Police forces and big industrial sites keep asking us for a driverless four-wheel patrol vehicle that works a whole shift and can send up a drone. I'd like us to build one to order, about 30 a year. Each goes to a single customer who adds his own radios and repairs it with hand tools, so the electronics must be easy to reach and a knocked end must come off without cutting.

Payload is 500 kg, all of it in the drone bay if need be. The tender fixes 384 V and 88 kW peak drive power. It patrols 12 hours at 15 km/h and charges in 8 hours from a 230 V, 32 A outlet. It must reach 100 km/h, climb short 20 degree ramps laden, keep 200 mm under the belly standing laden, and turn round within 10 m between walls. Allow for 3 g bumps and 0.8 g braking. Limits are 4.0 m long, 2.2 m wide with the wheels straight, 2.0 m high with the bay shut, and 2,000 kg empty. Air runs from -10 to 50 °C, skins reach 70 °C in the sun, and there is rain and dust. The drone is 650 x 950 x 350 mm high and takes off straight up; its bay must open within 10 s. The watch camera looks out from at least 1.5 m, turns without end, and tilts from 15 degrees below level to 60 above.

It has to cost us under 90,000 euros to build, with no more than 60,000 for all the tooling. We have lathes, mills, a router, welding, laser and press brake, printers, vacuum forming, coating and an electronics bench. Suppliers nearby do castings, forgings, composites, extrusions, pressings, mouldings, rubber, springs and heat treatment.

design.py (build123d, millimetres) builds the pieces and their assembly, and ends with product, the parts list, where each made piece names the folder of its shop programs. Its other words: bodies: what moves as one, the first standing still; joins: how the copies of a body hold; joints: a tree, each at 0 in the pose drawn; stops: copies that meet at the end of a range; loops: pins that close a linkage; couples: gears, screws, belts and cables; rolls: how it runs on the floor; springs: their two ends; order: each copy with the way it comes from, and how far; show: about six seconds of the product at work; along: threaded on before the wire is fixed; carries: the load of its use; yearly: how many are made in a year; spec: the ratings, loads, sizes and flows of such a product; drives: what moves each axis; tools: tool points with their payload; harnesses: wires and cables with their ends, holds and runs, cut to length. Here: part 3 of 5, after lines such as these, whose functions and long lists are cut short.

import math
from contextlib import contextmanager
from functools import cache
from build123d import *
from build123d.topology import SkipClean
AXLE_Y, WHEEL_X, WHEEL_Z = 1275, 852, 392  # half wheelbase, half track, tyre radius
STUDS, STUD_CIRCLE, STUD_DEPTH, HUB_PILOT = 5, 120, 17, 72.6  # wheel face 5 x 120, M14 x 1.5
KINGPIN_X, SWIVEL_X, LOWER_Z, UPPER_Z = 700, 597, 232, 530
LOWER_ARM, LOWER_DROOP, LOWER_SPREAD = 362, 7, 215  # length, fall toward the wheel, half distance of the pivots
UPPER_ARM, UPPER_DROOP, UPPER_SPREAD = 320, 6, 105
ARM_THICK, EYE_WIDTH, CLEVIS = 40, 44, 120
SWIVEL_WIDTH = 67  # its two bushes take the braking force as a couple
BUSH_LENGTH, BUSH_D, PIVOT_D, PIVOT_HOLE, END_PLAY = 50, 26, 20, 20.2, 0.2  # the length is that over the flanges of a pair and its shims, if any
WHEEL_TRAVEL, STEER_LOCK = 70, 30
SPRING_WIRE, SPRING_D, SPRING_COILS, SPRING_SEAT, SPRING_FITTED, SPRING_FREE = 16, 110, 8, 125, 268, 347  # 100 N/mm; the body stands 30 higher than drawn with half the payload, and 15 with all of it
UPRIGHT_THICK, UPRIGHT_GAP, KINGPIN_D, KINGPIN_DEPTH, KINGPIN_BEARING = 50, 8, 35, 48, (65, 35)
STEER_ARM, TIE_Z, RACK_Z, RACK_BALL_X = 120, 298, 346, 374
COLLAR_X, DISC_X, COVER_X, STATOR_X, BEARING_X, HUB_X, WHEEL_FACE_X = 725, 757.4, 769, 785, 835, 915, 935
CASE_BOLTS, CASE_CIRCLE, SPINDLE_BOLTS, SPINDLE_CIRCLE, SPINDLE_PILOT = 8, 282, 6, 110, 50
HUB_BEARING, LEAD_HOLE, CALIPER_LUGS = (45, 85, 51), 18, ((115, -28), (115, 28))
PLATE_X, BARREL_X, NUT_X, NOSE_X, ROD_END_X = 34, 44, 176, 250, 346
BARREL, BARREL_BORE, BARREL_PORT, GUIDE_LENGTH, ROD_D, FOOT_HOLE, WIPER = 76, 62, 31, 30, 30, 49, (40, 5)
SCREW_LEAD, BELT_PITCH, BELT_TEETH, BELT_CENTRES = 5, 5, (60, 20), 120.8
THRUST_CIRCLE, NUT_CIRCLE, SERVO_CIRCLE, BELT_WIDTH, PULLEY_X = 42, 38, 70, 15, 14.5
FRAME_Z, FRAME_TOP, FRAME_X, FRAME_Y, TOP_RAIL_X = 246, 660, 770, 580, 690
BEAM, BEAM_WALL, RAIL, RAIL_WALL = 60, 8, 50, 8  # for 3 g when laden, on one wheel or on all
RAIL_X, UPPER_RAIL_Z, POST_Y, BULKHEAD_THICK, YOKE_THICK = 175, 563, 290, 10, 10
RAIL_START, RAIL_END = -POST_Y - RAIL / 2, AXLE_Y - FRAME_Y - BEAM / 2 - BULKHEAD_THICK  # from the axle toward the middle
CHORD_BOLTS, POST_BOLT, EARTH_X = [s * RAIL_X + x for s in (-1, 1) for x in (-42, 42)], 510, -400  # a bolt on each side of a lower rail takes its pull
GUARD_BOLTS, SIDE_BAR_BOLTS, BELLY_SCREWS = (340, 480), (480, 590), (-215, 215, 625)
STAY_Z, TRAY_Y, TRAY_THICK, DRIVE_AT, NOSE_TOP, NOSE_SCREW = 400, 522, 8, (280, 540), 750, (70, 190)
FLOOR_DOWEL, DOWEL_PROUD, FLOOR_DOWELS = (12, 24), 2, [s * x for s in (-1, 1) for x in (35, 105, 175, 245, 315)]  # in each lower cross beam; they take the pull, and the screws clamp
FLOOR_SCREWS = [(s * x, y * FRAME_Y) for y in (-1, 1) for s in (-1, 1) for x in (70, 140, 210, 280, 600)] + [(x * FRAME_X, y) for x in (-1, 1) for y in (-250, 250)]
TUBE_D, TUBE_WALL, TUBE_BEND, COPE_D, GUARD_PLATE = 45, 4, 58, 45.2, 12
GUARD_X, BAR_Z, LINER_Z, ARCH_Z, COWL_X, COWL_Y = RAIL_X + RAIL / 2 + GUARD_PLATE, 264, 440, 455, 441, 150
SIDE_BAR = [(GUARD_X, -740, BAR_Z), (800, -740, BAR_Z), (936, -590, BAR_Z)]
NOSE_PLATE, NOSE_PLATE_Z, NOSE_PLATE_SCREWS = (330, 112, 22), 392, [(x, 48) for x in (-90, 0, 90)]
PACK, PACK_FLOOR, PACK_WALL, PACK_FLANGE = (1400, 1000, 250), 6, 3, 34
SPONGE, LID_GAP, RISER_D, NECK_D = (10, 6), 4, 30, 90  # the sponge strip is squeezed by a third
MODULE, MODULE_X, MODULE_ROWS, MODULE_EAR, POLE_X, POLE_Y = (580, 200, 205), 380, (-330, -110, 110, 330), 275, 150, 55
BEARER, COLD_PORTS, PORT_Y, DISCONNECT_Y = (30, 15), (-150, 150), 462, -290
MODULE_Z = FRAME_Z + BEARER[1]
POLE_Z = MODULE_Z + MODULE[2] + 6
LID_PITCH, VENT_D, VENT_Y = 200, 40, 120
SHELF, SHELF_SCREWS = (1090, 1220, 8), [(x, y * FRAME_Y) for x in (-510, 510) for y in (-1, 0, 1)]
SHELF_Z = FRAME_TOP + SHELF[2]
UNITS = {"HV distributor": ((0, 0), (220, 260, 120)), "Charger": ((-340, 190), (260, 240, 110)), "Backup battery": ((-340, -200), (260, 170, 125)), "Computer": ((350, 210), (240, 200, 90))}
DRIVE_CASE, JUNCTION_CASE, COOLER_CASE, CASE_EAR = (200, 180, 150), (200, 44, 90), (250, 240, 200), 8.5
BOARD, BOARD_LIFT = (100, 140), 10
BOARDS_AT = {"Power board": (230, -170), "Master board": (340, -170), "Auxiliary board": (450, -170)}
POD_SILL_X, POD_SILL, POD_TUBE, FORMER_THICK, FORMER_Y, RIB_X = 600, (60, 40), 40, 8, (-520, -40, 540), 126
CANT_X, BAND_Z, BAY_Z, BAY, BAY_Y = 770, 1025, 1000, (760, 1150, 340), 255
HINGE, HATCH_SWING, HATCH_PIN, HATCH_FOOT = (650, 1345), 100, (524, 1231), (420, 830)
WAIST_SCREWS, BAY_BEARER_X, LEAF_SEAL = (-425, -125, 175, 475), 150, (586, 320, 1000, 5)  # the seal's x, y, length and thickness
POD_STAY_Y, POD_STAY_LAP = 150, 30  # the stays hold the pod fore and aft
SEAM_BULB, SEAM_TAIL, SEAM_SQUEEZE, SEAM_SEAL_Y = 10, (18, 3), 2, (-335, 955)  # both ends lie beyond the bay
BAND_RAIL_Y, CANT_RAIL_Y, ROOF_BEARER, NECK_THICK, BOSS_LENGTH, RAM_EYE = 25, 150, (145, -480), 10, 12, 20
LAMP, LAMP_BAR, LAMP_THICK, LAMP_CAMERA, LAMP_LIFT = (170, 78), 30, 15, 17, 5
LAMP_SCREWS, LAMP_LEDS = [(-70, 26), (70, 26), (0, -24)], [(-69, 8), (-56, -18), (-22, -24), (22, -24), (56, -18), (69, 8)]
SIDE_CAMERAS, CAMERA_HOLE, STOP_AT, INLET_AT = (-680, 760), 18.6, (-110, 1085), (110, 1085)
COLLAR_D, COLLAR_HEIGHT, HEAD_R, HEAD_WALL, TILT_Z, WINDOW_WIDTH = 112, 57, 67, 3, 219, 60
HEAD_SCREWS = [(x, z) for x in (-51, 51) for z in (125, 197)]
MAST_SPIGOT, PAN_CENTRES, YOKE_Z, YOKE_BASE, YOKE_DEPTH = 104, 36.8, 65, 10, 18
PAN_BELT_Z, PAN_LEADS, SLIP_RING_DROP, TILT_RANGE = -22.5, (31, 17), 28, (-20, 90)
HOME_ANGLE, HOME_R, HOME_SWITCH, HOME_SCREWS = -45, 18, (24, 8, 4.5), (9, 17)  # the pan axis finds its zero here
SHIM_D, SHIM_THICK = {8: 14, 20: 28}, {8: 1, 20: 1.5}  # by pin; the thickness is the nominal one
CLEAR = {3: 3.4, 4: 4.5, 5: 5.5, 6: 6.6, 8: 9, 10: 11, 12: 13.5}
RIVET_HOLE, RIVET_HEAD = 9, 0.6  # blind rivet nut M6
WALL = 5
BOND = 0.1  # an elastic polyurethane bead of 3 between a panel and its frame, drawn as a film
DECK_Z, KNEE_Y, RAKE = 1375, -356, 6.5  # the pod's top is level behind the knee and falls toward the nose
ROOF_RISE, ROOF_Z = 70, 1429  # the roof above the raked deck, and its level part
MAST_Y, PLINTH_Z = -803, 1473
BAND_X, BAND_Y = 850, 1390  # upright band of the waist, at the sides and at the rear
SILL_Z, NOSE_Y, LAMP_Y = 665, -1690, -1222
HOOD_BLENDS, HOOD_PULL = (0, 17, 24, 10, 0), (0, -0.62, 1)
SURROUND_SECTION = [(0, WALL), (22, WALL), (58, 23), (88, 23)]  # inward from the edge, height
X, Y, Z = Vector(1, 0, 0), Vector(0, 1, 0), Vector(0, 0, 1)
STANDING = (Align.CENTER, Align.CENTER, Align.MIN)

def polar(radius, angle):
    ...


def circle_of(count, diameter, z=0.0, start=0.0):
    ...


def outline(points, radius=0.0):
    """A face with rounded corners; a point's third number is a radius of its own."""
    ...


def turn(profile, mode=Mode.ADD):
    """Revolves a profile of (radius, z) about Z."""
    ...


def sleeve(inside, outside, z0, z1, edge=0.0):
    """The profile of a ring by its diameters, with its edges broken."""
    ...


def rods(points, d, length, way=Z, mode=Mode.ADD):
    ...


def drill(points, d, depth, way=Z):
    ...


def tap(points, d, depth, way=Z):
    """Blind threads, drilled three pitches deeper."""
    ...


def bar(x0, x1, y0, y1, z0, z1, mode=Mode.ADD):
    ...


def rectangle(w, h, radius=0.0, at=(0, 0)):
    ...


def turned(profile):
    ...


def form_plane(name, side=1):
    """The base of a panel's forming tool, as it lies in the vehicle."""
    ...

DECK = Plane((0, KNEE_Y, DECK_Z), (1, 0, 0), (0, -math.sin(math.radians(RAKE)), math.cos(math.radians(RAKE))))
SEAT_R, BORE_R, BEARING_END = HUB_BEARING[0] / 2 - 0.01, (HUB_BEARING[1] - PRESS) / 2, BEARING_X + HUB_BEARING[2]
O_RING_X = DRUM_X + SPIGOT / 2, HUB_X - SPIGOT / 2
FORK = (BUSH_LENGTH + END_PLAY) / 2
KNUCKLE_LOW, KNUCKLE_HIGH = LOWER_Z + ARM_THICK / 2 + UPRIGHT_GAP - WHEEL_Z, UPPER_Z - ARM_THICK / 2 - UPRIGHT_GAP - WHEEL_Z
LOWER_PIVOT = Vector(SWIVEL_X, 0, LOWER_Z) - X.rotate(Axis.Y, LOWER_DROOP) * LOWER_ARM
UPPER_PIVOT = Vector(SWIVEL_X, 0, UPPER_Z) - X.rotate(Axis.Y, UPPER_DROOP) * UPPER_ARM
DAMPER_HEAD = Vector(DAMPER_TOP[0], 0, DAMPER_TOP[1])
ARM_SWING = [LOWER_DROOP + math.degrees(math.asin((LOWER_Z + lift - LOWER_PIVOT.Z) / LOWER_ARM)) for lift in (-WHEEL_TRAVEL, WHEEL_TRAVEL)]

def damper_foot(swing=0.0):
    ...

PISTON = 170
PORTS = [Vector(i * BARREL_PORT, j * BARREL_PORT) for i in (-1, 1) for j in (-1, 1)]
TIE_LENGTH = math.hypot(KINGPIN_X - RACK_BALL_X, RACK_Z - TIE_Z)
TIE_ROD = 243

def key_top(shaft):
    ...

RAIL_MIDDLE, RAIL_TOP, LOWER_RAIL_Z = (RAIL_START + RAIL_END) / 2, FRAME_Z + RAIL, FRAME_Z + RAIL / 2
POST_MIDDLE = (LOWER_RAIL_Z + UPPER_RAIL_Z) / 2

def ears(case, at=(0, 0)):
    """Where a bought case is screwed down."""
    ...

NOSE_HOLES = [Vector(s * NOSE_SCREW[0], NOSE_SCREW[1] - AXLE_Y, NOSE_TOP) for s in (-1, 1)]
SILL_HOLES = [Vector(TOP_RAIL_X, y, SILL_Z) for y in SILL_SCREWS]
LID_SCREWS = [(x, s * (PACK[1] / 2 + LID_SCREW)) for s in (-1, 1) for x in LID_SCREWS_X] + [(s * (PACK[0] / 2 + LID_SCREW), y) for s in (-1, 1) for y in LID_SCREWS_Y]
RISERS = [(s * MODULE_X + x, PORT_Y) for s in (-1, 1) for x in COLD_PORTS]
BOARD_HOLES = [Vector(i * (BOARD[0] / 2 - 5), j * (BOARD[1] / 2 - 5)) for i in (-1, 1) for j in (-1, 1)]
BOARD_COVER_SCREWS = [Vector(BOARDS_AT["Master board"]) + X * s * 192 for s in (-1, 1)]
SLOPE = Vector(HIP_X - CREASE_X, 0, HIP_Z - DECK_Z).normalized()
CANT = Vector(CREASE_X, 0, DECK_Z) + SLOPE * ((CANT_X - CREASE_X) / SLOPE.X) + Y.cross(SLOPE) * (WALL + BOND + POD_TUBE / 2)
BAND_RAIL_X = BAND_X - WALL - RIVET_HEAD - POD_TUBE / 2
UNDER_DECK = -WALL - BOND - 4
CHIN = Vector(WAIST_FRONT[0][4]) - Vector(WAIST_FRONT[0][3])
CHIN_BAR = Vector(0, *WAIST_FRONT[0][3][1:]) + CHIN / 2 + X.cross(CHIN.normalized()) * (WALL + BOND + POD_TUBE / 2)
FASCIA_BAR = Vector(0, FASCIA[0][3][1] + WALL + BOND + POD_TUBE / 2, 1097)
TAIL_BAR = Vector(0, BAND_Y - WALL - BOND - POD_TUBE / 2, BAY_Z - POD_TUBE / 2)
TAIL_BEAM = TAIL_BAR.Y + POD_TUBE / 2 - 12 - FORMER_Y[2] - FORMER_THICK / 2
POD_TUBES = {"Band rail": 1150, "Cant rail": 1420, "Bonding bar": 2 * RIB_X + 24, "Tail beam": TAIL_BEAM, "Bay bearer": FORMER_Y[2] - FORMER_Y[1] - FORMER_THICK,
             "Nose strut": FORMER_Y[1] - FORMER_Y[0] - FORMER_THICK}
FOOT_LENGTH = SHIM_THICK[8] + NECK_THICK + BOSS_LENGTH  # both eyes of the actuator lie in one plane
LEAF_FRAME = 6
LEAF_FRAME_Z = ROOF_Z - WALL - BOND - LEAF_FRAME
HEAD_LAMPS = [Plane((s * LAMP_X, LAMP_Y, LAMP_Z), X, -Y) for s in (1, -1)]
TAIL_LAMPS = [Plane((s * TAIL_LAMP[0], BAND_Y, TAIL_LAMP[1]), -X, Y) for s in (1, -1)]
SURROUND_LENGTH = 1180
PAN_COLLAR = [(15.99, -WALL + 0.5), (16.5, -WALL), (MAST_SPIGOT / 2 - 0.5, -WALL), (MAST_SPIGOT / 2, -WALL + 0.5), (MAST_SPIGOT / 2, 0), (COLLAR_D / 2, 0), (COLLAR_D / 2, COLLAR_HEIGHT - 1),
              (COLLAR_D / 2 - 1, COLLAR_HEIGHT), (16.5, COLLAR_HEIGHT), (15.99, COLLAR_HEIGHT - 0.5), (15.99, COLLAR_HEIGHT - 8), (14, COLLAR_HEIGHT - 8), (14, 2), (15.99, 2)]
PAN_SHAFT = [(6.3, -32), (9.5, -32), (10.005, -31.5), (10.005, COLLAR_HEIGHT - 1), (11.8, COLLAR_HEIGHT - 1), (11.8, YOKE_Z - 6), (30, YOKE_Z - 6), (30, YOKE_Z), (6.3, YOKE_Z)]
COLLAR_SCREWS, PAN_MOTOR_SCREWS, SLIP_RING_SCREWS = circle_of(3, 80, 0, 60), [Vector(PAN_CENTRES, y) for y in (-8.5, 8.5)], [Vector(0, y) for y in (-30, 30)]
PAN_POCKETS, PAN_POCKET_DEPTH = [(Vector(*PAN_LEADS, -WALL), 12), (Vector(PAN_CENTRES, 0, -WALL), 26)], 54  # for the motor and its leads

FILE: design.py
def make_pan_collar():
    with BuildPart() as collar:
        turn(PAN_COLLAR)
        for mouth, diameter in PAN_POCKETS:
            drill([mouth], diameter, PAN_POCKET_DEPTH)
        tap([p - Z * WALL for p in COLLAR_SCREWS], 5, 14)
    return collar.part


def make_pan_shaft():
    with BuildPart() as shaft:
        turn(PAN_SHAFT)
        drill(circle_of(3, 44, YOKE_Z), 4, 6, -Z)
    return shaft.part


def make_mast_plate():
    with BuildPart() as plate:
        Cylinder(85, 4, align=STANDING)
        for points, d in (([Vector()], 29), ([X * PAN_CENTRES], 7.4), ([PAN_LEADS], 8), (PAN_MOTOR_SCREWS, CLEAR[3]), (COLLAR_SCREWS, CLEAR[5]), (SLIP_RING_SCREWS, 3),
                          ([polar(HOME_R + x, HOME_ANGLE) for x in HOME_SCREWS], 3)):
            drill(points, d, 4)
    return plate.part


def make_pan_motor():
    with BuildPart() as motor:
        turn([(2.03, -2.5), (3.5, -2.5), (3.5, 0), (12.4, 0), (12.4, 52), (0, 52), (0, 12), (2.03, 12)])
        drill([p - X * PAN_CENTRES for p in PAN_MOTOR_SCREWS], 3, 6)
    return motor.part


def make_pan_motor_shaft():
    with BuildPart() as shaft:
        rods([Z * -32], 4, 43.9)
        bar(1.5, 3, -2, 2, -32, -8, Mode.SUBTRACT)
    return shaft.part


def make_home_switch():
    length, width, height = HOME_SWITCH
    with BuildPart() as switch:
        extrude(rectangle(length, width, 1, (length / 2 - 2.5, 0)), height)
        drill([X * x for x in HOME_SCREWS], CLEAR[3], height)
    return switch.part


def make_slip_ring():
    with BuildPart() as stator:
        extrude(rectangle(24, 72, 6), 3)
        rods([Vector()], 22, 18, -Z)
        drill(SLIP_RING_SCREWS, CLEAR[3], 3)
        drill([Z * 3], 12.6, 15, -Z)
    return stator.part


def make_slip_ring_rotor():
    return turned(sleeve(0, 12.54, -11.9, 19))


def make_head_yoke():
    with BuildPart() as yoke_:
        turn(sleeve(15, 120, YOKE_Z, YOKE_Z + YOKE_BASE))
        for x in (-57, 45):
            bar(x, x + 12, -YOKE_DEPTH, YOKE_DEPTH, YOKE_Z + 3, TILT_Z + 14)
        for y in (-11, 8):  # posts for cable ties
            bar(-2.5, 2.5, y, y + 3, YOKE_Z + 3, YOKE_Z + 24)
        drill(circle_of(3, 44, YOKE_Z), CLEAR[4], YOKE_BASE)
        drill([(x, -YOKE_DEPTH, z) for x, z in HEAD_SCREWS], 2.3, 2 * YOKE_DEPTH, Y)
        drill([(57, y, TILT_Z) for y in (-10, 10)], CLEAR[3], 12, -X)
        drill([(57, y, TILT_Z) for y in (-10, 10)], 6.5, 5, -X)
    return yoke_.part


def make_tilt_actuator():
    with BuildPart() as case:
        turn([(0, 0), (18, 0), (18, 16), (12.05, 16), (12.05, 8), (0, 8)])
        drill([(x, 0, 0) for x in (-10, 10)], 3, 7)
    return case.part


def make_tilt_output():
    with BuildPart() as output:
        rods([Z * 8.1], 24, 10.9)
        drill([(x, 0, 19) for x in (-7, 7)], 3, 7, -Z)
    return output.part


def make_camera_cradle():
    with BuildPart() as cradle:
        extrude(Plane.XZ * outline([(-17, -25), (26, -25, 4), (26, 14), (21, 14), (21, -20, 2), (-17, -20)]), 20, both=True)
        drill([(26, y, 0) for y in (-7, 7)], CLEAR[3], 5, -X)
        drill([(0, y, -25) for y in (-12, 12)], CLEAR[3], 5)
    return cradle.part


def make_zoom_camera():
    with BuildPart() as camera:
        bar(-17, 17, -24, 26, -20, 20)
        rods([(0, -24, 0)], 32, 20, -Y)
        drill([(0, y, -20) for y in (-12, 12)], 3, 7)
    return camera.part


def dome(outer, inner, foot):
    """A cylinder under a half ball, between two radii."""
    with BuildPart() as shell:
        for radius, mode in ((outer, Mode.ADD), (inner, Mode.SUBTRACT)):
            if radius:
                with BuildSketch(Plane.XZ):
                    with BuildLine():
                        Polyline((0, TILT_Z + radius), (0, foot), (radius, foot), (radius, TILT_Z))
                        CenterArc((0, TILT_Z), radius, 0, 90)
                    make_face()
                revolve(axis=Axis.Z, mode=mode)
    return shell.part


def window_slot(grow):
    view = Plane((0, 0, TILT_Z), X, (0, -1, 1))
    return Solid.extrude(view.offset(-12) * rectangle(WINDOW_WIDTH + 2 * grow, 137 + 2 * grow, 14 + grow, (0, -21.5)), view.z_dir * 100)


def head_shell(side):
    """The front (-1) or the rear (1) of the head, screwed to the yoke."""
    with BuildPart() as shell:
        rods([(x, side * YOKE_DEPTH, z) for x, z in HEAD_SCREWS], 12, 40, Y * side)
        add(dome(HEAD_R - 1, 0, COLLAR_HEIGHT + 1), mode=Mode.INTERSECT)
        add(dome(HEAD_R, HEAD_R - HEAD_WALL, COLLAR_HEIGHT + 1))
        split(bisect_by=Plane((0, YOKE_DEPTH - 0.4 * (side < 0), 0), z_dir=Y * side))
        drill([(x, 0, z) for x, z in HEAD_SCREWS], CLEAR[3], 60, Y * side)
        drill([(x, side * (YOKE_DEPTH + 8), z) for x, z in HEAD_SCREWS], 6.2, 40, Y * side)
    return shell.part


def make_head_front():
    with BuildPart() as front:
        add(head_shell(-1))
        add(window_slot(0), mode=Mode.SUBTRACT)
    return front.part


def make_head_rear():
    return head_shell(1)


def make_head_window():
    lining = HEAD_R - HEAD_WALL - 0.15
    with BuildPart() as window:
        add(dome(HEAD_R - 0.5, lining - 1, YOKE_Z) & window_slot(-0.3))
        add(dome(lining, lining - 1.5, YOKE_Z) & window_slot(4))
    return window.part


# ---------------------------------------------------------------- putting together
# Screws, studs and set screws without a lock nut go in with thread locker, which also seals them; it is no join here
PLACES, BODIES, JOINS, STEPS = {}, {"chassis": []}, [], [[]]
JOINTS, LOOPS, COUPLES, STOPS, SPRINGS, DRIVES, WHEELS = [], [], [], [], [], [], []
SIDES, ENDS = {"left": 1, "right": -1}, {"front": -1, "rear": 1}


def at(origin=(0, 0, 0), z=Z, x=None):
    return Plane(origin=origin, x_dir=x, z_dir=z).location


def level(origin, along):
    """The place of a piece whose Z lies level and whose Y points up."""
    return at(origin, along, Z.cross(along))


def listed(things):
    return things if isinstance(things, list) else [things]


def place(piece, spots, body="chassis", **joins):
    """New copies of a piece; weld=, press=, glue= and the like name what each is joined to."""
    names = []
    for spot in listed(spots):
        PLACES.setdefault(piece, []).append(spot)
        names.append(f"{piece}-{len(PLACES[piece])}")
    BODIES.setdefault(body, []).extend(names)
    JOINS.extend([name, other, how] for name in names for how, others in joins.items() for other in listed(others))
    return names if isinstance(spots, list) else names[0]


def put(names, way=None):
    """The next step; the way leads from the place outward, in one move or several."""
    if isinstance(way, Vector):
        STEPS[-1].append({"put": listed(names), "from": way.normalized(), "travel": round(way.length)})
    else:
        STEPS[-1].append({"put": listed(names), **({"in_place" if isinstance(way, str) else "path": way} if way else {})})
    return names


def fit(piece, spots, way=None, body="chassis", **joins):
    return put(place(piece, spots, body, **joins), way)


@contextmanager
def group(name, way):
    """What is built aside and then put in as one."""
    STEPS.append([])
    yield
    steps = STEPS.pop()
    STEPS[0].append({"group": name, "steps": steps})
    put("@" + name, way)


def screw(piece, frame, points, way=Z, body="chassis", via=()):
    """Screws or nuts that bear at the points of a frame and come from its `way`, after the moves in `via`."""
    spots = [frame * at(p, way) for p in points]
    length = piece.rpartition("x")[2]
    last = Plane(spots[0]).z_dir * (int(length) + 22 * ("Shoulder" in piece) + 2 if length.isdigit() else 24)
    return fit(piece, spots, [last, *via] if via else last, body)


def bosses(piece, host, points, way):
    """Tapped bosses, welded flush into a hollow section; their threads face along `way`."""
    fit(piece, [at(p, way) for p in points], way * 70, weld=host)


def rivet_nuts(host, points, way, piece="Rivet nut"):
    fit(piece, [at(p, way) for p in points], way * 20, crimp=host)


def pivot(length, middle, way, body="chassis"):
    """A shoulder screw and its nut."""
    reach = way * (length + END_PLAY) / 2
    screw(f"Shoulder screw {PIVOT_D}x{length}", at(), [middle + reach], way, body)
    screw("Lock nut M16", at(), [middle - reach], -way, body)


def shims(d, middle, room):
    """A shim on each side of the one eye that locates an arm, a damper or a leaf, picked at assembly to leave 0.1 to 0.3 of end play."""
    fit(f"Shim ring {d}", [at(middle + Y * s * room / 2, Y * -s) for s in (-1, 1)], Z * 60)


def joint(name, on, moves, point, axis, kind="hinge", **more):
    JOINTS.append({"name": name, "type": kind, "on": on, "moves": moves, "at": point, "axis": axis, **more})


def belt_stage(name, frame, slow, fast, pulleys, belt, centres):
    joint(fast, "chassis", fast, (frame * Pos(centres, 0, 0)).position, Plane(frame).z_dir)
    COUPLES.append({"follows": fast, "drive": slow, "between": pulleys[::-1], "belt": fit(name, frame * Pos(0, 0, belt), "wound")})


def corner_point(sx, sy):
    """Places at a wheel: x outward, y from the axle toward the vehicle's middle."""
    return lambda x, y, z: Vector(sx * x, sy * (AXLE_Y - y), z)


def weld_centre_frame():
    low, high = FRAME_Z + BEAM / 2, FRAME_TOP - BEAM / 2
    lower = fit("Lower cross beam", [level((0, s * FRAME_Y, low), X) for s in (-1, 1)])
    fit("Lower side beam", [level((s * FRAME_X, 0, low), Y) for s in (-1, 1)], Z * 100, weld=lower)
    upper = []
    for beam, sy in zip(lower, (-1, 1)):
        posts = fit("Frame post", [Pos(x, sy * FRAME_Y, (low + high) / 2) for x in (FRAME_X, -FRAME_X, RAIL_X, -RAIL_X)], Z * 50, weld=beam)
        upper.append(fit("Upper cross beam", level((0, sy * FRAME_Y, high), X), Z * 50, weld=posts))
        face = sy * (FRAME_Y + BEAM / 2)
        bosses("Beam boss", beam, [(x, face, low) for x in CHORD_BOLTS], Y * sy)
        for outer, inner, sx in zip(posts, posts[2:], (1, -1)):
            bosses("Beam boss", inner, [(sx * RAIL_X, face, POST_BOLT)], Y * sy)
            fit("Arch liner", at((0, 0, ARCH_Z), Z * -sx * sy, X * sx), Y * sy * 50, weld=outer)
    sides = fit("Upper side beam", [level((s * TOP_RAIL_X, 0, high), Y) for s in (-1, 1)], Z * 100, weld=upper)
    upper.append(fit("Middle beam", level((0, 0, high), X), Z * 100, weld=sides))
    for beam, y in zip(upper, (-FRAME_Y, FRAME_Y, 0)):
        bosses("Beam boss", beam, [(s * POD_SILL_X, y, FRAME_TOP) for s in (-1, 1)], Z)

def weld_subframe(sy):
    p, mid, cheek = corner_point(1, sy), Y * -sy, FORK + YOKE_THICK / 2
    lower = fit("Lower rail", [level(p(s * RAIL_X, RAIL_MIDDLE, LOWER_RAIL_Z), mid) for s in (1, -1)])
    fit("Lower yoke", [level(p(0, s * LOWER_SPREAD + t * cheek, 0), mid) for s in (-1, 1) for t in (-1, 1)], Z * 80, weld=lower)
    fit("Drive tray", at(p(0, TRAY_Y, RAIL_TOP), Z, X * -sy), Z * 50, weld=lower)
    upper, inner = [], []
    for rail, s in zip(lower, (1, -1)):
        bed = fit("Actuator bed", at(p(0, STEER_ARM, RAIL_TOP), Z, X * s), Z * 50, weld=rail)
        fit("Bed gusset", level(p(0, STEER_ARM, 0), Y * -s), X * s * 100, weld=[rail, bed])
        posts = fit("Subframe post", [Pos(p(s * RAIL_X, y, POST_MIDDLE)) for y in (-POST_Y, POST_Y)], Z * 50, weld=rail)
        upper.append(fit("Upper rail", level(p(s * RAIL_X, RAIL_MIDDLE, UPPER_RAIL_Z), mid), Z * 50, weld=posts))
        inner += posts
        bosses("Rail boss", rail, [p(s * (RAIL_X + RAIL / 2), y, LOWER_RAIL_Z) for y in SIDE_BAR_BOLTS], X * s)
        bosses("Rail boss", posts[0], [p(s * (RAIL_X + RAIL / 2), -POST_Y, z) for z in GUARD_BOLTS], X * s)
    fit("Bulkhead", level(p(0, RAIL_END, 0), mid), mid * 50, weld=lower + upper)
    fit("Upper yoke", [level(p(0, s * UPPER_SPREAD + t * cheek, 0), mid) for s in (-1, 1) for t in (-1, 1)], Z * 80, weld=upper)
    fit("Damper tower", [level(p(0, t * cheek, 0), mid) for t in (-1, 1)], Z * 80, weld=upper)
    fit("Cover stay", level(p(0, NOSE_SCREW[1], UPPER_RAIL_Z + RAIL / 2), mid), Z * 50, weld=upper)
    fit("Cable stay", level(p(0, POST_Y + RAIL / 2, STAY_Z), mid), mid * 50, weld=inner[1::2])
    fit("Nose bracket", at(p(0, RAIL_START, NOSE_PLATE_Z + NOSE_PLATE_SCREWS[0][1]), Z, X * sy), -mid * 50, weld=inner[::2])


def build_actuator(corner, p, out):
    """A servo, a toothed belt and a ball screw push the tie rod."""
    frame, rack, spindle, servo = at(p(0, STEER_ARM, RACK_Z), out, Z), *(f"{corner} {part}" for part in ("push rod", "ball screw", "servo"))
    motor = frame * Pos(BELT_CENTRES, 0, 0)
    with group(f"{corner} actuator", [Z * 15, out * 400]):
        fit("Servo plate", frame)
        put([place("Thrust bearing outer", frame), place("Thrust bearing inner", frame * Pos(0, 0, BARREL_X), spindle)], out * 30)
        screw("Screw M6x25", frame, circle_of(3, THRUST_CIRCLE, BARREL_X + 16))
        with group(spindle, out * 80):
            pair = put([place("Ball screw", frame, spindle), place("Ball nut", frame, rack)])
            fit("Nut guide", frame, -out * 170, rack)
            fit("Push rod", frame, out * 100, rack)
            screw("Screw M5x35", frame, circle_of(4, NUT_CIRCLE, NUT_X - 25), -Z, rack)
        fit("Ball screw lock nut", frame * at(Z * BARREL_X, -Z), -out * 50, spindle)
        fit("Actuator barrel", frame, out * 320)
        screw("Screw M6x25", frame, [q + Z * PLATE_X for q in PORTS], -Z)
        with group(f"{corner} actuator nose", out * 110):
            nose = fit("Actuator nose", frame)
            fit("Guide bush", frame * Pos(0, 0, NOSE_X), out * 40, press=nose)
            fit("Rod wiper", frame * Pos(0, 0, NOSE_X + GUIDE_LENGTH - WIPER[1]), out * 10, press=nose)
        screw("Screw M6x45", frame, [q + Z * (NOSE_X + GUIDE_LENGTH) for q in PORTS])
        by = put([place("Servo case", motor), place("Servo shaft", motor, servo)], out * 50)
        screw("Screw M5x16", motor, circle_of(4, SERVO_CIRCLE, BARREL_X + 7, 45))
        pulleys = []
        for piece, key, spot, shaft, body in (("Screw pulley", "Parallel key 3x18", frame, 10, spindle), ("Servo pulley", "Parallel key 5x18", motor, 14, servo)):
            fit(key, spot, Z * 8, body)
            pulleys.append(fit(piece, spot * Pos(0, 0, PULLEY_X), -out * 40, body))
            screw("Set screw M4x6", spot, [(key_top(shaft) + 6, 0, PULLEY_X + BELT_WIDTH / 2 + 6)], X, body, [Z * 5, Y * 80])
        joint(rack, "chassis", rack, p(NOSE_X + GUIDE_LENGTH / 2, STEER_ARM, RACK_Z), out, "slide")
        joint(spindle, "chassis", spindle, p(BARREL_X + 12, STEER_ARM, RACK_Z), out)
        COUPLES.append({"follows": spindle, "drive": rack, "ratio": -360 / SCREW_LEAD, "between": pair, "unit": True})
        belt_stage("Steering belt", frame * Pos(0, 0, BARREL_X), spindle, servo, pulleys, PULLEY_X - BARREL_X, BELT_CENTRES)
    screw("Screw M12x90", frame, [(BARREL / 2, y, NOSE_X + GUIDE_LENGTH / 2) for y in (-FOOT_HOLE, FOOT_HOLE)], X)
    # 1.9 N m x 3 on a lead of 5 pushes 6.4 kN, at 104 from the kingpin on full lock; the servo's brake keeps the screw from running back
    DRIVES.append({"joint": f"{corner} steering", "by": by, "rated": 600, "peak": 1200, "speed": 40, "brake": True})


def bushed(piece, frame, places, body, width=EYE_WIDTH):
    part = fit(piece, frame, None, body)
    for x, y in places:
        for s in (-1, 1):
            fit("Pivot bush", frame * at((x, y, 0), Y * -s) * Pos(0, 0, -width / 2), Plane(frame).y_dir * s * 25, body, press=part)
        fit("Grease nipple", frame * at((x - ARM_THICK / 2, y, 0), -X, Z), Plane(frame).x_dir * -8, body)
    return part


def build_hub_motor(corner, frame, out):
    upright, wheel = f"{corner} upright", f"{corner} wheel"
    with group(f"{corner} hub motor", out * 60):
        fit("Spindle", frame, None, upright)
        stator = fit("Stator", frame, out * 140, upright)
        screw("Screw M10x30", frame, circle_of(SPINDLE_BOLTS, SPINDLE_CIRCLE, STATOR_X + 15), Z, upright)
        with group(f"{corner} rotor", out * 160):
            hub, seat = fit("Hub", frame, None, wheel), frame * Pos(0, 0, BEARING_X)
            put([place("Hub bearing outer", seat, wheel, press=hub), place("Hub bearing inner", seat, upright)], -out * 70)
            fit("Hub circlip", frame * at(Z * BEARING_X, -Z), -out * 20, wheel)
            fit("Wheel stud", [frame * Pos(q) for q in circle_of(STUDS, STUD_CIRCLE, WHEEL_FACE_X - STUD_DEPTH)], out * 30, wheel)
            fit("Motor O-ring", frame * Pos(0, 0, O_RING_X[1]), -out * 100, wheel)
            magnets = fit("Magnet ring", frame, -out * 130, wheel, glue=fit("Rotor drum", frame, -out * 30, wheel))
        screw("Spindle nut", frame, [Z * BEARING_END], Z, upright)
        with group(f"{corner} motor cover", -out * 90):
            fit("Motor seal", frame * Pos(0, 0, COVER_X), -out * 20, wheel, press=fit("Motor cover", frame, None, wheel))
            fit("Motor O-ring", frame * Pos(0, 0, O_RING_X[0]), out * 10, wheel)
        fit("Brake disc", frame, -out * 70, wheel)
        screw("Screw M8x180", frame, circle_of(CASE_BOLTS, CASE_CIRCLE, WHEEL_FACE_X), Z, wheel)
    screw("Screw M12x70", frame, circle_of(SPINDLE_BOLTS, SPINDLE_CIRCLE, COLLAR_X - UPRIGHT_THICK), -Z, upright)
    fit("Caliper", frame, Plane(frame).x_dir * 120, upright)
    screw("Screw M12x70", frame, [(*q, COLLAR_X - UPRIGHT_THICK) for q in CALIPER_LUGS], -Z, upright)
    DRIVES.append({"joint": wheel, "by": [stator, magnets], "rated": 400, "peak": 950, "speed": 4900, "brake": True})  # a slope of 20 degrees takes 800 when laden


def build_corner(corner, sx, sy):
    p, out, mid = corner_point(sx, sy), X * sx, Y * -sy
    lower, upper, low_swivel, high_swivel, upright, wheel, rack, tie, rod, tube = (f"{corner} {part}" for part in (
        "lower arm", "upper arm", "lower swivel", "upper swivel", "upright", "wheel", "push rod", "tie rod", "damper rod", "damper tube"))
    hinge, axle = out.cross(Z), at(p(0, 0, WHEEL_Z), out, mid)
    build_actuator(corner, p, out)

    foot, head = p(*damper_foot()), p(*DAMPER_HEAD)
    up = (head - foot).normalized()
    strut = at(foot, up, up.cross(hinge))
    with group(f"{corner} strut", out * 200):
        damper = put([place("Damper tube", strut, tube), place("Damper rod", strut, rod)])
        spring = fit("Road spring", strut * Pos(0, 0, SPRING_SEAT), up * 380, tube)
        fit("Spring seat", strut * Pos(0, 0, SPRING_SEAT + SPRING_FITTED), [up * -4, hinge.cross(up) * 130], rod)
    shims(PIVOT_D, head, 2 * FORK)
    pivot(70, head, mid)

    for piece, body, eye, height, spread in (("Lower wishbone", lower, LOWER_PIVOT, LOWER_Z, LOWER_SPREAD), ("Upper wishbone", upper, UPPER_PIVOT, UPPER_Z, UPPER_SPREAD)):
        along = p(SWIVEL_X, 0, height) - p(*eye)
        with group(body, out * 350):
            bushed(piece, at(p(*eye), hinge.cross(along), along), [(0, -spread), (0, spread)], body)
        floating, locating = (p(*eye) + mid * s * spread for s in (1, -1))
        pivot(70, floating, mid)
        shims(PIVOT_D, locating, 2 * FORK)
        pivot(70, locating, -mid)
    pivot(CLEVIS, foot, -mid, lower)

    inner, outer = p(RACK_BALL_X, STEER_ARM, RACK_Z), p(KINGPIN_X, STEER_ARM, TIE_Z)
    along, start = (outer - inner).normalized(), (TIE_LENGTH - TIE_ROD) / 2
    link = at(inner, along, -hinge)
    with group(tie, out * 60):
        fit("Tie rod", link * Pos(0, 0, start), None, tie)
        screw("Jam nut M16", link, [Z * start], -Z, tie)
        screw("Jam nut M16", link, [Z * (start + TIE_ROD)], Z, tie)
        put([place("Axial joint stud", link, tie), place("Axial joint socket", at(inner, out, Z), rack)], -along * 40)
        put([place("Tie rod end", link * Pos(0, 0, TIE_LENGTH), tie), place("Tie rod stud", Pos(outer), upright)], along * 40)

    with group(f"{corner} knuckle", [-Z * 36, out * 200]):
        fit("Upright", at(p(KINGPIN_X, 0, WHEEL_Z), mid.cross(Z), mid), None, upright)
        for body, height, way in ((low_swivel, LOWER_Z, -Z), (high_swivel, UPPER_Z, Z)):
            block = at(p(KINGPIN_X, 0, height), way, out)
            face = block * at(Z * ARM_THICK / 2, -Z)
            fit("Kingpin spacer", face * Pos(0, 0, KINGPIN_BEARING[1]), way * 20, upright)
            with group(body, way * 30):
                housing = bushed("Swivel block", block, [(SWIVEL_X - KINGPIN_X, 0)], body, SWIVEL_WIDTH)
                put([place("Kingpin bearing outer", face, body, press=housing), place("Kingpin bearing inner", face, upright)], way * 50)
            kingpin = fit("Kingpin", face, way * 90, upright)
            screw("Screw M12x120", face, [Z * -6], -Z, upright)
        fit("Encoder magnet", block * Pos(0, 0, ARM_THICK / 2 + 6), Z * 20, upright, glue=kingpin)
        fit("Steering encoder", block * Pos(0, 0, ARM_THICK / 2), Z * 30, high_swivel)
        screw("Screw M5x16", block, [(-50, y, ARM_THICK / 2 + 6) for y in (-11, 11)], Z, high_swivel)
        build_hub_motor(corner, axle, out)
    pivot(CLEVIS, p(SWIVEL_X, 0, LOWER_Z), -mid, lower)
    pivot(CLEVIS, p(SWIVEL_X, 0, UPPER_Z), -mid, upper)
    screw("Lock nut M12", at(), [p(KINGPIN_X, STEER_ARM, WHEEL_Z + KNUCKLE_LOW)], -Z, upright)

    with group(wheel, out * 300):
        rim = fit("Rim", axle * Pos(0, 0, WHEEL_X), None, wheel)
        WHEELS.append([wheel, fit("Tyre", axle * Pos(0, 0, WHEEL_X), out * 300, wheel, press=rim)])  # levered on, and seated by its air; no valve is drawn
    screw("Wheel nut", axle, circle_of(STUDS, STUD_CIRCLE, WHEEL_FACE_X + 14), Z, wheel)
    fit("Hub cap", axle * Pos(0, 0, WHEEL_FACE_X + 14), out * 30, wheel, press=rim, snap=rim)

    joint(f"{corner} suspension", "chassis", lower, p(*LOWER_PIVOT), hinge, range=ARM_SWING, holds_by="load")  # the road moves it against its spring
    joint(low_swivel, lower, low_swivel, p(SWIVEL_X, 0, LOWER_Z), hinge)
    joint(f"{corner} steering", low_swivel, upright, p(KINGPIN_X, 0, LOWER_Z), Z, range=[-STEER_LOCK, STEER_LOCK])
    joint(wheel, upright, wheel, p(WHEEL_X, 0, WHEEL_Z), X)
    joint(high_swivel, upright, high_swivel, p(KINGPIN_X, 0, UPPER_Z), Z)
    joint(upper, "chassis", upper, p(*UPPER_PIVOT), hinge)
    joint(rod, "chassis", rod, head, hinge)
    joint(tube, rod, tube, foot + up * PISTON, up, "slide")
    joint(tie, rack, tie, inner, along, "ball")
    LOOPS.extend([{"between": [upper, high_swivel], "at": p(SWIVEL_X, 0, UPPER_Z), "axis": hinge}, {"between": [tube, lower], "at": foot, "axis": hinge},
                  {"between": [tie, upright], "at": outer, "axis": Z, "type": "ball"}])
    STOPS.extend({"joint": f"{corner} suspension", "at": angle, "between": damper} for angle in ARM_SWING)
    SPRINGS.append({"copy": spring, "from": [tube, foot + up * SPRING_SEAT], "to": [rod, foot + up * (SPRING_SEAT + SPRING_FITTED)]})


def build_axle(end, sy):
    p, mid = corner_point(1, sy), Y * -sy
    with group(f"{end} subframe", -mid * 100):
        weld_subframe(sy)
    screw("Screw M12x30", at(), [p(x, RAIL_END, FRAME_Z + BEAM / 2) for x in CHORD_BOLTS], -mid, via=[-Z * 100])
    for s in (1, -1):
        screw("Screw M12x30", at(), [p(s * RAIL_X, RAIL_END, POST_BOLT)], -mid, via=[X * s * 80, Z * 500])
    mount("Junction box", JUNCTION_CASE, level(p(0, POST_Y + RAIL / 2, STAY_Z), -mid), Z * 400)
    for side, sx in SIDES.items():
        mount("Motor drive", DRIVE_CASE, at(p(sx * DRIVE_AT[0], DRIVE_AT[1], RAIL_TOP + TRAY_THICK), Z, X * -sy), [X * sx * 60, Z * 400], [Z * 170, X * sx * -55, Z * 300])
        build_corner(f"{end} {side}", sx, sy)


def mount(piece, case, frame, way=Z * 100, via=()):
    fit(piece, frame, way)
    screw("Screw M6x16", frame, [q + Z * CASE_EAR for q in ears(case)], via=via)


def build_battery():
    with group("battery", -Z * 400):
        floor = fit("Pack floor", Pos(0, 0, FRAME_Z - PACK_FLOOR))
        fit("Module bearer", [level((s * MODULE_X + x, 0, FRAME_Z + BEARER[1] / 2), Y) for s in (-1, 1) for x in (-MODULE_EAR, MODULE_EAR)], Z * 50, weld=floor)
        sides = fit("Pack side", [level((s * PACK[0] / 2, 0, FRAME_Z), Y * -s) for s in (-1, 1)], Z * 50, weld=floor)
        ends = fit("Pack end", [level((0, s * PACK[1] / 2, FRAME_Z), X * s) for s in (-1, 1)], Z * 300, weld=[floor, *sides])
        rim = FRAME_Z + PACK[2]
        for side, end, s in zip(sides, ends, (-1, 1)):
            rivet_nuts(side, [(x, y, rim) for x, y in LID_SCREWS if s * x > PACK[0] / 2], Z, "Spacer rivet nut")
            rivet_nuts(end, [(x, y, rim) for x, y in LID_SCREWS if s * y > PACK[1] / 2], Z, "Spacer rivet nut")
        fit("Cold plate", [Pos(s * MODULE_X, 0, FRAME_Z) for s in (1, -1)], Z * 300, glue=floor)
        fit("Disconnect unit", Pos(0, DISCONNECT_Y, FRAME_Z), Z * 300)
        screw("Screw M6x12", at(), [(0, DISCONNECT_Y + y, FRAME_Z + 6) for y in (-150, 150)])
        fit("Battery module", [at((s * MODULE_X, y, MODULE_Z), Z, X * s) for s in (1, -1) for y in MODULE_ROWS], Z * 300)
        screw("Screw M8x35", at(), [(s * MODULE_X + x, y, MODULE_Z + 22) for s in (-1, 1) for x in (-MODULE_EAR, MODULE_EAR) for y in MODULE_ROWS])
        first, last = MODULE_ROWS[0] - POLE_Y, MODULE_ROWS[-1] + POLE_Y
        fit("Busbar", [at((s * POLE_X, y + 2 * POLE_Y, POLE_Z), Z, Y) for s in (-1, 1) for y in MODULE_ROWS[:-1]] + [Pos(s * (POLE_X - POLE_Y), first, POLE_Z) for s in (-1, 1)], Z * 50)
        fit("Bank busbar", Pos(0, last, POLE_Z), Z * 50)
        poles = [(POLE_X, y + v) for y in MODULE_ROWS for v in (-POLE_Y, POLE_Y)] + [(POLE_X - 2 * POLE_Y, first)]
        screw("Screw M8x16", at(), [(s * x, y, POLE_Z + 3) for s in (-1, 1) for x, y in poles])
        fit("Pack seal", Pos(0, 0, rim), Z * 100, glue=sides + ends)
        with group("pack lid", Z * 100):
            fit("Pack lid", Pos(0, 0, rim + LID_GAP))
            fit("Pack vent", Pos(0, VENT_Y, rim + LID_GAP + PACK_WALL), Z * 20)
            fit("Pack vent nut", at((0, VENT_Y, rim + LID_GAP), -Z), -Z * 20)
        screw("Button screw M6x20", Pos(0, 0, rim + LID_GAP + PACK_WALL), LID_SCREWS)
        fit("Riser grommet", [Pos(*q, rim + LID_GAP) for q in RISERS], Z * 100)
        fit("Neck grommet", Pos(0, DISCONNECT_Y, rim + LID_GAP), Z * 100)
    screw("Flange screw M8x16", Pos(0, 0, FRAME_Z - PACK_FLOOR), FLOOR_SCREWS, -Z)
    for n, s in enumerate((-1, 1), 1):
        fit("Floor dowel", [Pos(x, s * FRAME_Y, FRAME_Z - PACK_FLOOR - DOWEL_PROUD) for x in FLOOR_DOWELS], -Z * 40, press=[floor, f"Lower cross beam-{n}"])


def build_shelf():
    fit("Earth stud", at((EARTH_X, FRAME_Y - BEAM / 2, FRAME_TOP - BEAM / 2), -Y), -Y * 20)
    fit("Shelf", Pos(0, 0, FRAME_TOP), Z * 50)
    screw("Screw M8x20", Pos(0, 0, SHELF_Z), SHELF_SCREWS)
    for piece, (spot, case) in UNITS.items():
        mount(piece, case, Pos(*spot, SHELF_Z))
    for piece, spot in BOARDS_AT.items():
        fit("Board spacer", [Pos(*spot, SHELF_Z) * Pos(q) for q in BOARD_HOLES], Z * 20)
        fit(piece, Pos(*spot, SHELF_Z + BOARD_LIFT), Z * 50)
        screw("Screw M3x16", Pos(*spot, SHELF_Z + BOARD_LIFT + 1.6), BOARD_HOLES)
    fit("Board cover", level((*BOARDS_AT["Master board"], SHELF_Z), Y), Z * 150)
    screw("Screw M6x12", Pos(0, 0, SHELF_Z + 2), BOARD_COVER_SCREWS)


def fit_side_bars():
    for side, s in SIDES.items():
        frame = Rot(0, 0, 90 - 90 * s)
        with group(f"{side} side bar", X * s * 30):
            fit("Side bar plate", [frame * level((GUARD_X - GUARD_PLATE / 2, t * SIDE_BAR[0][1], 0), X * t) for t in (1, -1)], X * -s * 20, weld=fit("Side bar", frame))
        screw("Screw M12x30", frame, [(GUARD_X, t * (AXLE_Y - y), LOWER_RAIL_Z) for t in (-1, 1) for y in SIDE_BAR_BOLTS], X)


def cover_chassis():
    for end, sy in ENDS.items():
        frame, ahead = Rot(0, 0, 90 + 90 * sy), Y * sy
        with group(f"{end} guard", Z * 600):
            low_bar = fit("Low bar", frame)
            for side, s in SIDES.items():
                tube = fit(f"Guard upright {side}", frame, Z * 50, weld=low_bar)
                plate = fit("Guard plate", frame * level((s * (GUARD_X - GUARD_PLATE / 2), 0, 0), X), X * s * sy * 20, weld=[low_bar, tube])
                liner = fit("Nose liner", frame * at((0, 0, LINER_Z), Z * s, X * s), -ahead * 250, weld=plate)
                fit("Strut cowl", frame * level((s * COWL_X, -AXLE_Y, 0), X), -ahead * 50, weld=liner)
        for s in (1, -1):
            screw("Screw M12x30", frame, [(s * GUARD_X, -AXLE_Y - POST_Y, z) for z in GUARD_BOLTS], X * s, via=[ahead * -60, Z * 500])
        rivet_nuts(f"Cover stay-{1 + (sy > 0)}", [(frame * Pos(q)).position - Z * (WALL + RIVET_HEAD) for q in NOSE_HOLES], Z)
        fit("Nose cover", frame * form_plane("nose").location, [ahead * 15 + Z * 20, Z * 600])
        screw("Button screw M6x20", frame, NOSE_HOLES)
        plate = frame * level((0, NOSE_Y, NOSE_PLATE_Z), -Y)
        fit("Nose plate", plate, ahead * 150)
        screw("Screw M6x20", plate, [(*q, -WALL - 3) for q in NOSE_PLATE_SCREWS], -Z, via=[ahead * -15, -Z * 300, ahead * 300])
        belly = frame * Pos(0, -AXLE_Y, FRAME_Z - 3)
        fit("Belly plate", belly, -Z * 50)
        screw("Button screw M6x12", belly, [(x, y, 0) for x in (-RAIL_X, RAIL_X) for y in BELLY_SCREWS], -Z)
    for s in (1, -1):
        frame = Rot(0, 0, 90 - 90 * s)
        fit("Sill cover", frame * form_plane("sill").location, Z * 400)
        screw("Flange screw M6x12", frame, SILL_HOLES)


def fit_sensor(frame, grip):
    fit("Vision sensor", frame, Plane(frame).z_dir * 50)
    fit("Sensor nut", frame * at(Z * -grip, -Z), Plane(frame).z_dir * -45)


def build_lamp(lamp, guide, board):
    frame, back = lamp.location, -WALL - LAMP_LIFT
    fit("Lamp bezel", frame * Pos(0, LAMP_CAMERA), lamp.z_dir * 30)
    fit_sensor(frame * Pos(0, LAMP_CAMERA, 8), 8 + WALL)
    fit(guide, frame, lamp.z_dir * 40)
    fit("Lamp spacer", [frame * Pos(*q, back) for q in LAMP_SCREWS], lamp.z_dir * -20)
    fit(board, frame * Pos(0, 0, back - 1.6), lamp.z_dir * -40)
    screw("Screw M4x20", frame * Pos(0, 0, back - 1.6), LAMP_SCREWS, -Z)


def foot_boss(s):
    return at((s * HATCH_FOOT[0], FORMER_Y[2] - FORMER_THICK / 2, HATCH_FOOT[1]), -Y)


def build_hatch(side, s):
    leaf, case, ram = (f"{side} hatch{part}" for part in ("", " actuator", " ram"))
    reach = NECK_THICK + 2 * SHIM_THICK[8] + END_PLAY
    front, rear = FORMER_Y[1] + (FORMER_THICK + reach) / 2, FORMER_Y[2] - (FORMER_THICK + reach) / 2
    foot, pin = (Vector(s * x, rear - (NECK_THICK + RAM_EYE) / 2 - BOSS_LENGTH - END_PLAY / 4, z) for x, z in (HATCH_FOOT, HATCH_PIN))
    frame = at(foot, pin - foot, (pin - foot).cross(Y * s))
    by = put([place("Hatch actuator", frame, case), place("Hatch actuator rod", frame, ram)], [-Y * 30, Z * 700])
    boss = at((pin.X, rear - NECK_THICK / 2, pin.Z), -Y)
    with group(leaf, Z * 300):
        plate = fit("Leaf frame", at((0, 0, LEAF_FRAME_Z + LEAF_FRAME / 2), Z * s, X * s), None, leaf)
        necks = fit("Gooseneck", [level((s * HINGE[0], y, HINGE[1]), Y * -s) for y in (front, rear)], -Z * 30, leaf, weld=plate)
        fit("Pin boss", boss, -Y * 30, leaf, weld=necks[1])
    floating, locating = (Vector(s * HINGE[0], y, HINGE[1]) for y in (front, rear))
    screw("Shoulder screw 8x12", at(), [floating + Y * reach / 2], Y)
    shims(8, locating, reach)
    screw("Shoulder screw 8x12", at(), [locating - Y * reach / 2], -Y)
    screw("Shoulder screw 8x20", foot_boss(s), [Z * (FOOT_LENGTH + RAM_EYE + END_PLAY)])
    screw("Shoulder screw 8x20", boss, [Z * (BOSS_LENGTH + RAM_EYE + END_PLAY)], Z, leaf)
    joint(leaf, "chassis", leaf, (s * HINGE[0], front, HINGE[1]), Y * s, range=[0, HATCH_SWING])
    joint(case, "chassis", case, foot, Y)
    joint(ram, case, ram, (foot + pin) / 2, (pin - foot).normalized(), "slide")
    LOOPS.append({"between": [ram, leaf], "at": pin, "axis": Y})
    DRIVES.append({"joint": leaf, "by": by, "rated": 55, "peak": 55, "speed": 12, "brake": True})  # 600 N at 93 from the hinge when shut; the screw locks itself
    return plate


def build_camera_head(roof):
    mast, head, cradle, motor = Pos(0, MAST_Y, PLINTH_Z), "camera pan", "camera tilt", "pan motor"
    centre, under = mast * Pos(0, 0, TILT_Z), -WALL - 4
    with group("camera mast", Z * 150):
        fit("Plinth", at(), glue=roof)
        collar, inner = fit("Pan collar", mast, Z * 30), []
        for z, way in ((-WALL, -Z), (COLLAR_HEIGHT - 8, Z)):
            inner.append(put([place("Pan bearing outer", mast * Pos(0, 0, z), press=collar), place("Pan bearing inner", mast * Pos(0, 0, z), head)], way * 20)[1])
        shaft, drive = fit("Pan shaft", mast, Z * 110, head, press=inner), mast * Pos(PAN_CENTRES, 0, -WALL)
        with group("pan drive", -Z * 80):
            fit("Mast plate", mast * Pos(0, 0, under))
            by = put([place("Pan motor", drive), place("Pan motor shaft", drive, motor)], Z * 40)
            screw("Screw M3x8", mast * Pos(0, 0, under), PAN_MOTOR_SCREWS, -Z)
            home = mast * Rot(0, 0, HOME_ANGLE) * at((HOME_R, 0, under), -Z, X)
            fit("Home switch", home, -Z * 20)
            screw("Screw M3x8", home, [(x, 0, HOME_SWITCH[2]) for x in HOME_SCREWS])
        screw("Screw M5x16", mast * Pos(0, 0, under), COLLAR_SCREWS, -Z)
        fit("Pan spacer", mast * Pos(0, 0, under), -Z * 40, head)
        with group("pan pulley", -Z * 40):
            pulley = fit("Pan pulley", mast * Pos(0, 0, PAN_BELT_Z) * Rot(0, 0, 120), None, head)
            fit("Home magnet", mast * Pos(*polar(HOME_R, HOME_ANGLE), PAN_BELT_Z + 4.5), Z * 20, head, glue=pulley)
        pulleys = [pulley, fit("Pan pinion", mast * at((PAN_CENTRES, 0, PAN_BELT_Z), -Z, X), -Z * 40, motor)]
        screw("Set screw M4x4", mast * Rot(0, 0, 120), [(14, 0, PAN_BELT_Z + 9)], X, head, [Vector(polar(6, 120)), -Z * 150])
        screw("Set screw M4x4", mast, [(PAN_CENTRES + 5.5, 0, PAN_BELT_Z - 9)], X, motor)
        joint(head, "chassis", head, mast.position, Z)
        belt_stage("Pan belt", mast, head, motor, pulleys, PAN_BELT_Z, PAN_CENTRES)
        DRIVES.append({"joint": head, "by": by, "rated": 1.2, "peak": 3, "speed": 120})
        fit("Slip ring spacer", [mast * at(q + Z * under, -Z) for q in SLIP_RING_SCREWS], -Z * 30)
        ring = mast * Pos(0, 0, under - SLIP_RING_DROP - 3)
        put([place("Slip ring", ring), place("Slip ring rotor", ring, head, glue=shaft)], -Z * 30)
        screw("Screw M3x35", ring, SLIP_RING_SCREWS, -Z)

        fit("Head yoke", mast, Z * 30, head)
        screw("Screw M4x16", mast, circle_of(3, 44, YOKE_Z + YOKE_BASE), Z, head)
        with group("camera", -Y * 80):
            spot = centre * at(X * 45, -X, Y)
            by = put([place("Tilt actuator", spot, head), place("Tilt output", spot, cradle)])
            fit("Camera cradle", centre, -X * 20, cradle)
            screw("Screw M3x10", centre, [(21, y, 0) for y in (-7, 7)], -X, cradle)
            fit("Zoom camera", centre, Z * 50, cradle)
            screw("Screw M3x10", centre, [(0, y, -25) for y in (-12, 12)], -Z, cradle)
        screw("Screw M3x12", centre, [(52, y, 0) for y in (-10, 10)], X, head)
        joint(cradle, head, cradle, spot.position - X * 12, -X, range=TILT_RANGE)
        DRIVES.append({"joint": cradle, "by": by, "rated": 0.4, "peak": 1, "speed": 90})
        with group("head front", -Y * 120):
            fit("Head window", mast, Vector(0, 12, -12), head, glue=fit("Head front", mast, None, head))
        fit("Head rear", mast, Y * 80, head)
        for s in (-1, 1):
            screw("Tapping screw 2.9x16", mast, [(x, s * (YOKE_DEPTH + 8), z) for x, z in HEAD_SCREWS], Y * s, head)

def build_pod():
    with group("pod frame", Z * 300):
        sills = fit("Pod sill", [level((s * POD_SILL_X, 0, FRAME_TOP + POD_SILL[1] / 2), Y) for s in (1, -1)])
        formers = [fit("Front former", level((0, FORMER_Y[0], 0), -Y), Z * 50, weld=sills)] + fit("Bay former", [level((0, y, 0), -Y) for y in FORMER_Y[1:]], Z * 50, weld=sills)
        fit("Foot boss", [foot_boss(s) for s in (1, -1)], -Y * 30, weld=formers[2])
        bands = [fit("Band rail", level((s * BAND_RAIL_X, BAND_RAIL_Y, BAND_Z), Y * -s), X * s * 60, weld=formers) for s in (1, -1)]
        cants = [fit("Cant rail", at((s * CANT.X, CANT_RAIL_Y, CANT.Z), Y, (s * SLOPE.X, 0, SLOPE.Z)), Vector(-s * SLOPE.Z, 0, SLOPE.X) * 60, weld=formers) for s in (1, -1)]
        ribs = fit("Nose rib", [level((s * RIB_X, 0, 0), X) for s in (1, -1)], -Y * 50, weld=formers[0])
        fascia_bar = fit("Bonding bar", level(FASCIA_BAR, X), -Y * 60, weld=ribs)
        chin_bar = fit("Bonding bar", at(CHIN_BAR, X, CHIN), CHIN.normalized().cross(X) * 60, weld=ribs)
        beams = fit("Tail beam", [level((s * (POD_TUBES["Bonding bar"] + POD_TUBE) / 2, FORMER_Y[2] + (FORMER_THICK + TAIL_BEAM) / 2, TAIL_BAR.Z), Y) for s in (1, -1)], Y * 50, weld=formers[2])
        tail_bar = fit("Bonding bar", level(TAIL_BAR, X), Y * 60, weld=beams)
        fit("Bay bearer", [level((s * BAY_BEARER_X, sum(FORMER_Y[1:]) / 2, BAY_Z - POD_TUBE / 2), Y) for s in (1, -1)], Z * 500, weld=formers[1:])
        fit("Nose strut", [level((s * BAY_BEARER_X, sum(FORMER_Y[:2]) / 2, BAY_Z - POD_TUBE / 2), Y) for s in (1, -1)], Z * 500, weld=formers[:2])
        tub = fit("Bay tub", level((0, BAY_Y, BAY_Z), -Y), Z * 400, weld=formers[1:])
        for s in (-1, 1):
            fit("Bay end", level((0, BAY_Y + s * BAY[1] / 2, BAY_Z), Y * s), Z * 400, weld=tub)
        for sill, s in zip(sills, (1, -1)):
            fit("Pod stay", level((0, POD_STAY_Y, 0), Y * -s), [X * s * 300, -Z * 400], weld=[sill, tub])
        deck = fit("Deck plate", DECK.location * Pos(0, 0, UNDER_DECK), Z * 50, weld=[formers[0], *ribs])
        bearers = fit("Roof bearer", [DECK.location * level((s * ROOF_BEARER[0], ROOF_BEARER[1], UNDER_DECK + 4 + ROOF_RISE / 2), Y) for s in (1, -1)], Z * 50, weld=deck)
    for s, band in zip((1, -1), bands):
        screw("Screw M12x25", Pos(0, 0, FRAME_TOP + 4), [(s * POD_SILL_X, y) for y in (-FRAME_Y, 0, FRAME_Y)], via=[Z * 40, X * s * 500])
        rivet_nuts(band, [(s * (BAND_RAIL_X + POD_TUBE / 2), y, BAND_Z) for y in WAIST_SCREWS], X * s)
    fit("Landing pad", Pos(0, BAY_Y, BAY_Z + 3), Z * 400)
    screw("Button screw M6x20", Pos(0, BAY_Y, BAY_Z + 11), circle_of(4, 560, 0, 45))
    for point in circle_of(4, 560, 0, 45):
        screw("Lock nut M6", Pos(0, BAY_Y, BAY_Z), [point], -Z, via=[-Z * 40, X * math.copysign(900, point.X)])
    leaves = {side: build_hatch(side, s) for side, s in SIDES.items()}

    fit("Waist front", form_plane("waist front").location, Vector(0, -300, 60), glue=chin_bar)
    with group("fascia", -Y * 150):
        fit("Fascia", form_plane("fascia").location, glue=fascia_bar)
        for lamp in HEAD_LAMPS:
            build_lamp(lamp, "Light guide", "Lamp board")
    with group("tail", Vector(0, 300, 30)):
        fit("Waist rear", form_plane("waist rear").location, glue=tail_bar)
        for lamp in TAIL_LAMPS:
            build_lamp(lamp, "Tail light guide", "Lamp board")
        for piece, (x, z) in (("Stop button", STOP_AT), ("Charge inlet", INLET_AT)):
            fit(piece, at((x, BAND_Y, z), Y), Y * 70)
            fit(piece + " nut", at((x, BAND_Y - WALL, z), -Y), -Y * 70)
    for (side, s), band in zip(SIDES.items(), bands):
        with group(f"{side} waist", Vector(s * 300, 0, 60)):  # the service covers: boards, units, rams, lamps and the pod's screws lie behind them
            fit(f"Waist {side}", form_plane("waist side", s).location)
            for y in SIDE_CAMERAS:
                fit_sensor(at((s * BAND_X, y, BAND_Z), X * s), WALL)
        screw("Flange screw M6x20", at(), [(s * BAND_X, y, BAND_Z) for y in WAIST_SCREWS], X * s)
    for (side, s), cant in zip(SIDES.items(), cants):
        flank = fit(f"Flank {side}", form_plane("flank", s).location, [Z * 12, X * s * 500], glue=cant)
        rail = fit("Surround rail", level((0, KNEE_Y + SURROUND_LENGTH / 2, DECK_Z + BOND), Y * -s), X * s * 150, glue=flank)
        fit("Leaf seal", Pos(s * LEAF_SEAL[0], LEAF_SEAL[1], DECK_Z + BOND + SURROUND_SECTION[-1][1]), Z * 50, glue=rail)
    hood = fit("Hood", form_plane("hood").location, Vector(HOOD_PULL) * 400, glue=deck)
    fit("Roof surround", at(), Z * 100, glue=hood)
    build_camera_head(fit("Roof panel", at(), Z * 100, glue=bearers))
    for side, plate in leaves.items():
        s, body = SIDES[side], f"{side} hatch"
        with group(f"{side} leaf", Vector(s * 10, 0, 60)):
            leaf = fit(f"Leaf {side}", at(), None, body, glue=plate)
            fit("Seam seal", level((s * (SEAM_BULB / 2 - SEAM_SQUEEZE), sum(SEAM_SEAL_Y) / 2, ROOF_Z - WALL), Y * -s), -Z * 40, body, glue=leaf)


weld_centre_frame()
for axle in ENDS.items():
    build_axle(*axle)
mount("Coolant module", COOLER_CASE, Pos(0, AXLE_Y - TRAY_Y, RAIL_TOP + TRAY_THICK), Z * 400)
fit_side_bars()
build_battery()
build_shelf()
cover_chassis()
build_pod()

# ---------------------------------------------------------------- pieces
STEEL, ALLOY, PLATE, SHEET = "structural steel S355", "alloy steel 42CrMo4", "aluminium 6061-T6", "aluminium 5052-H32"
LIGHT, DARK, BLACK = "#b4b6c6 paint", "#23272c paint", "black paint"
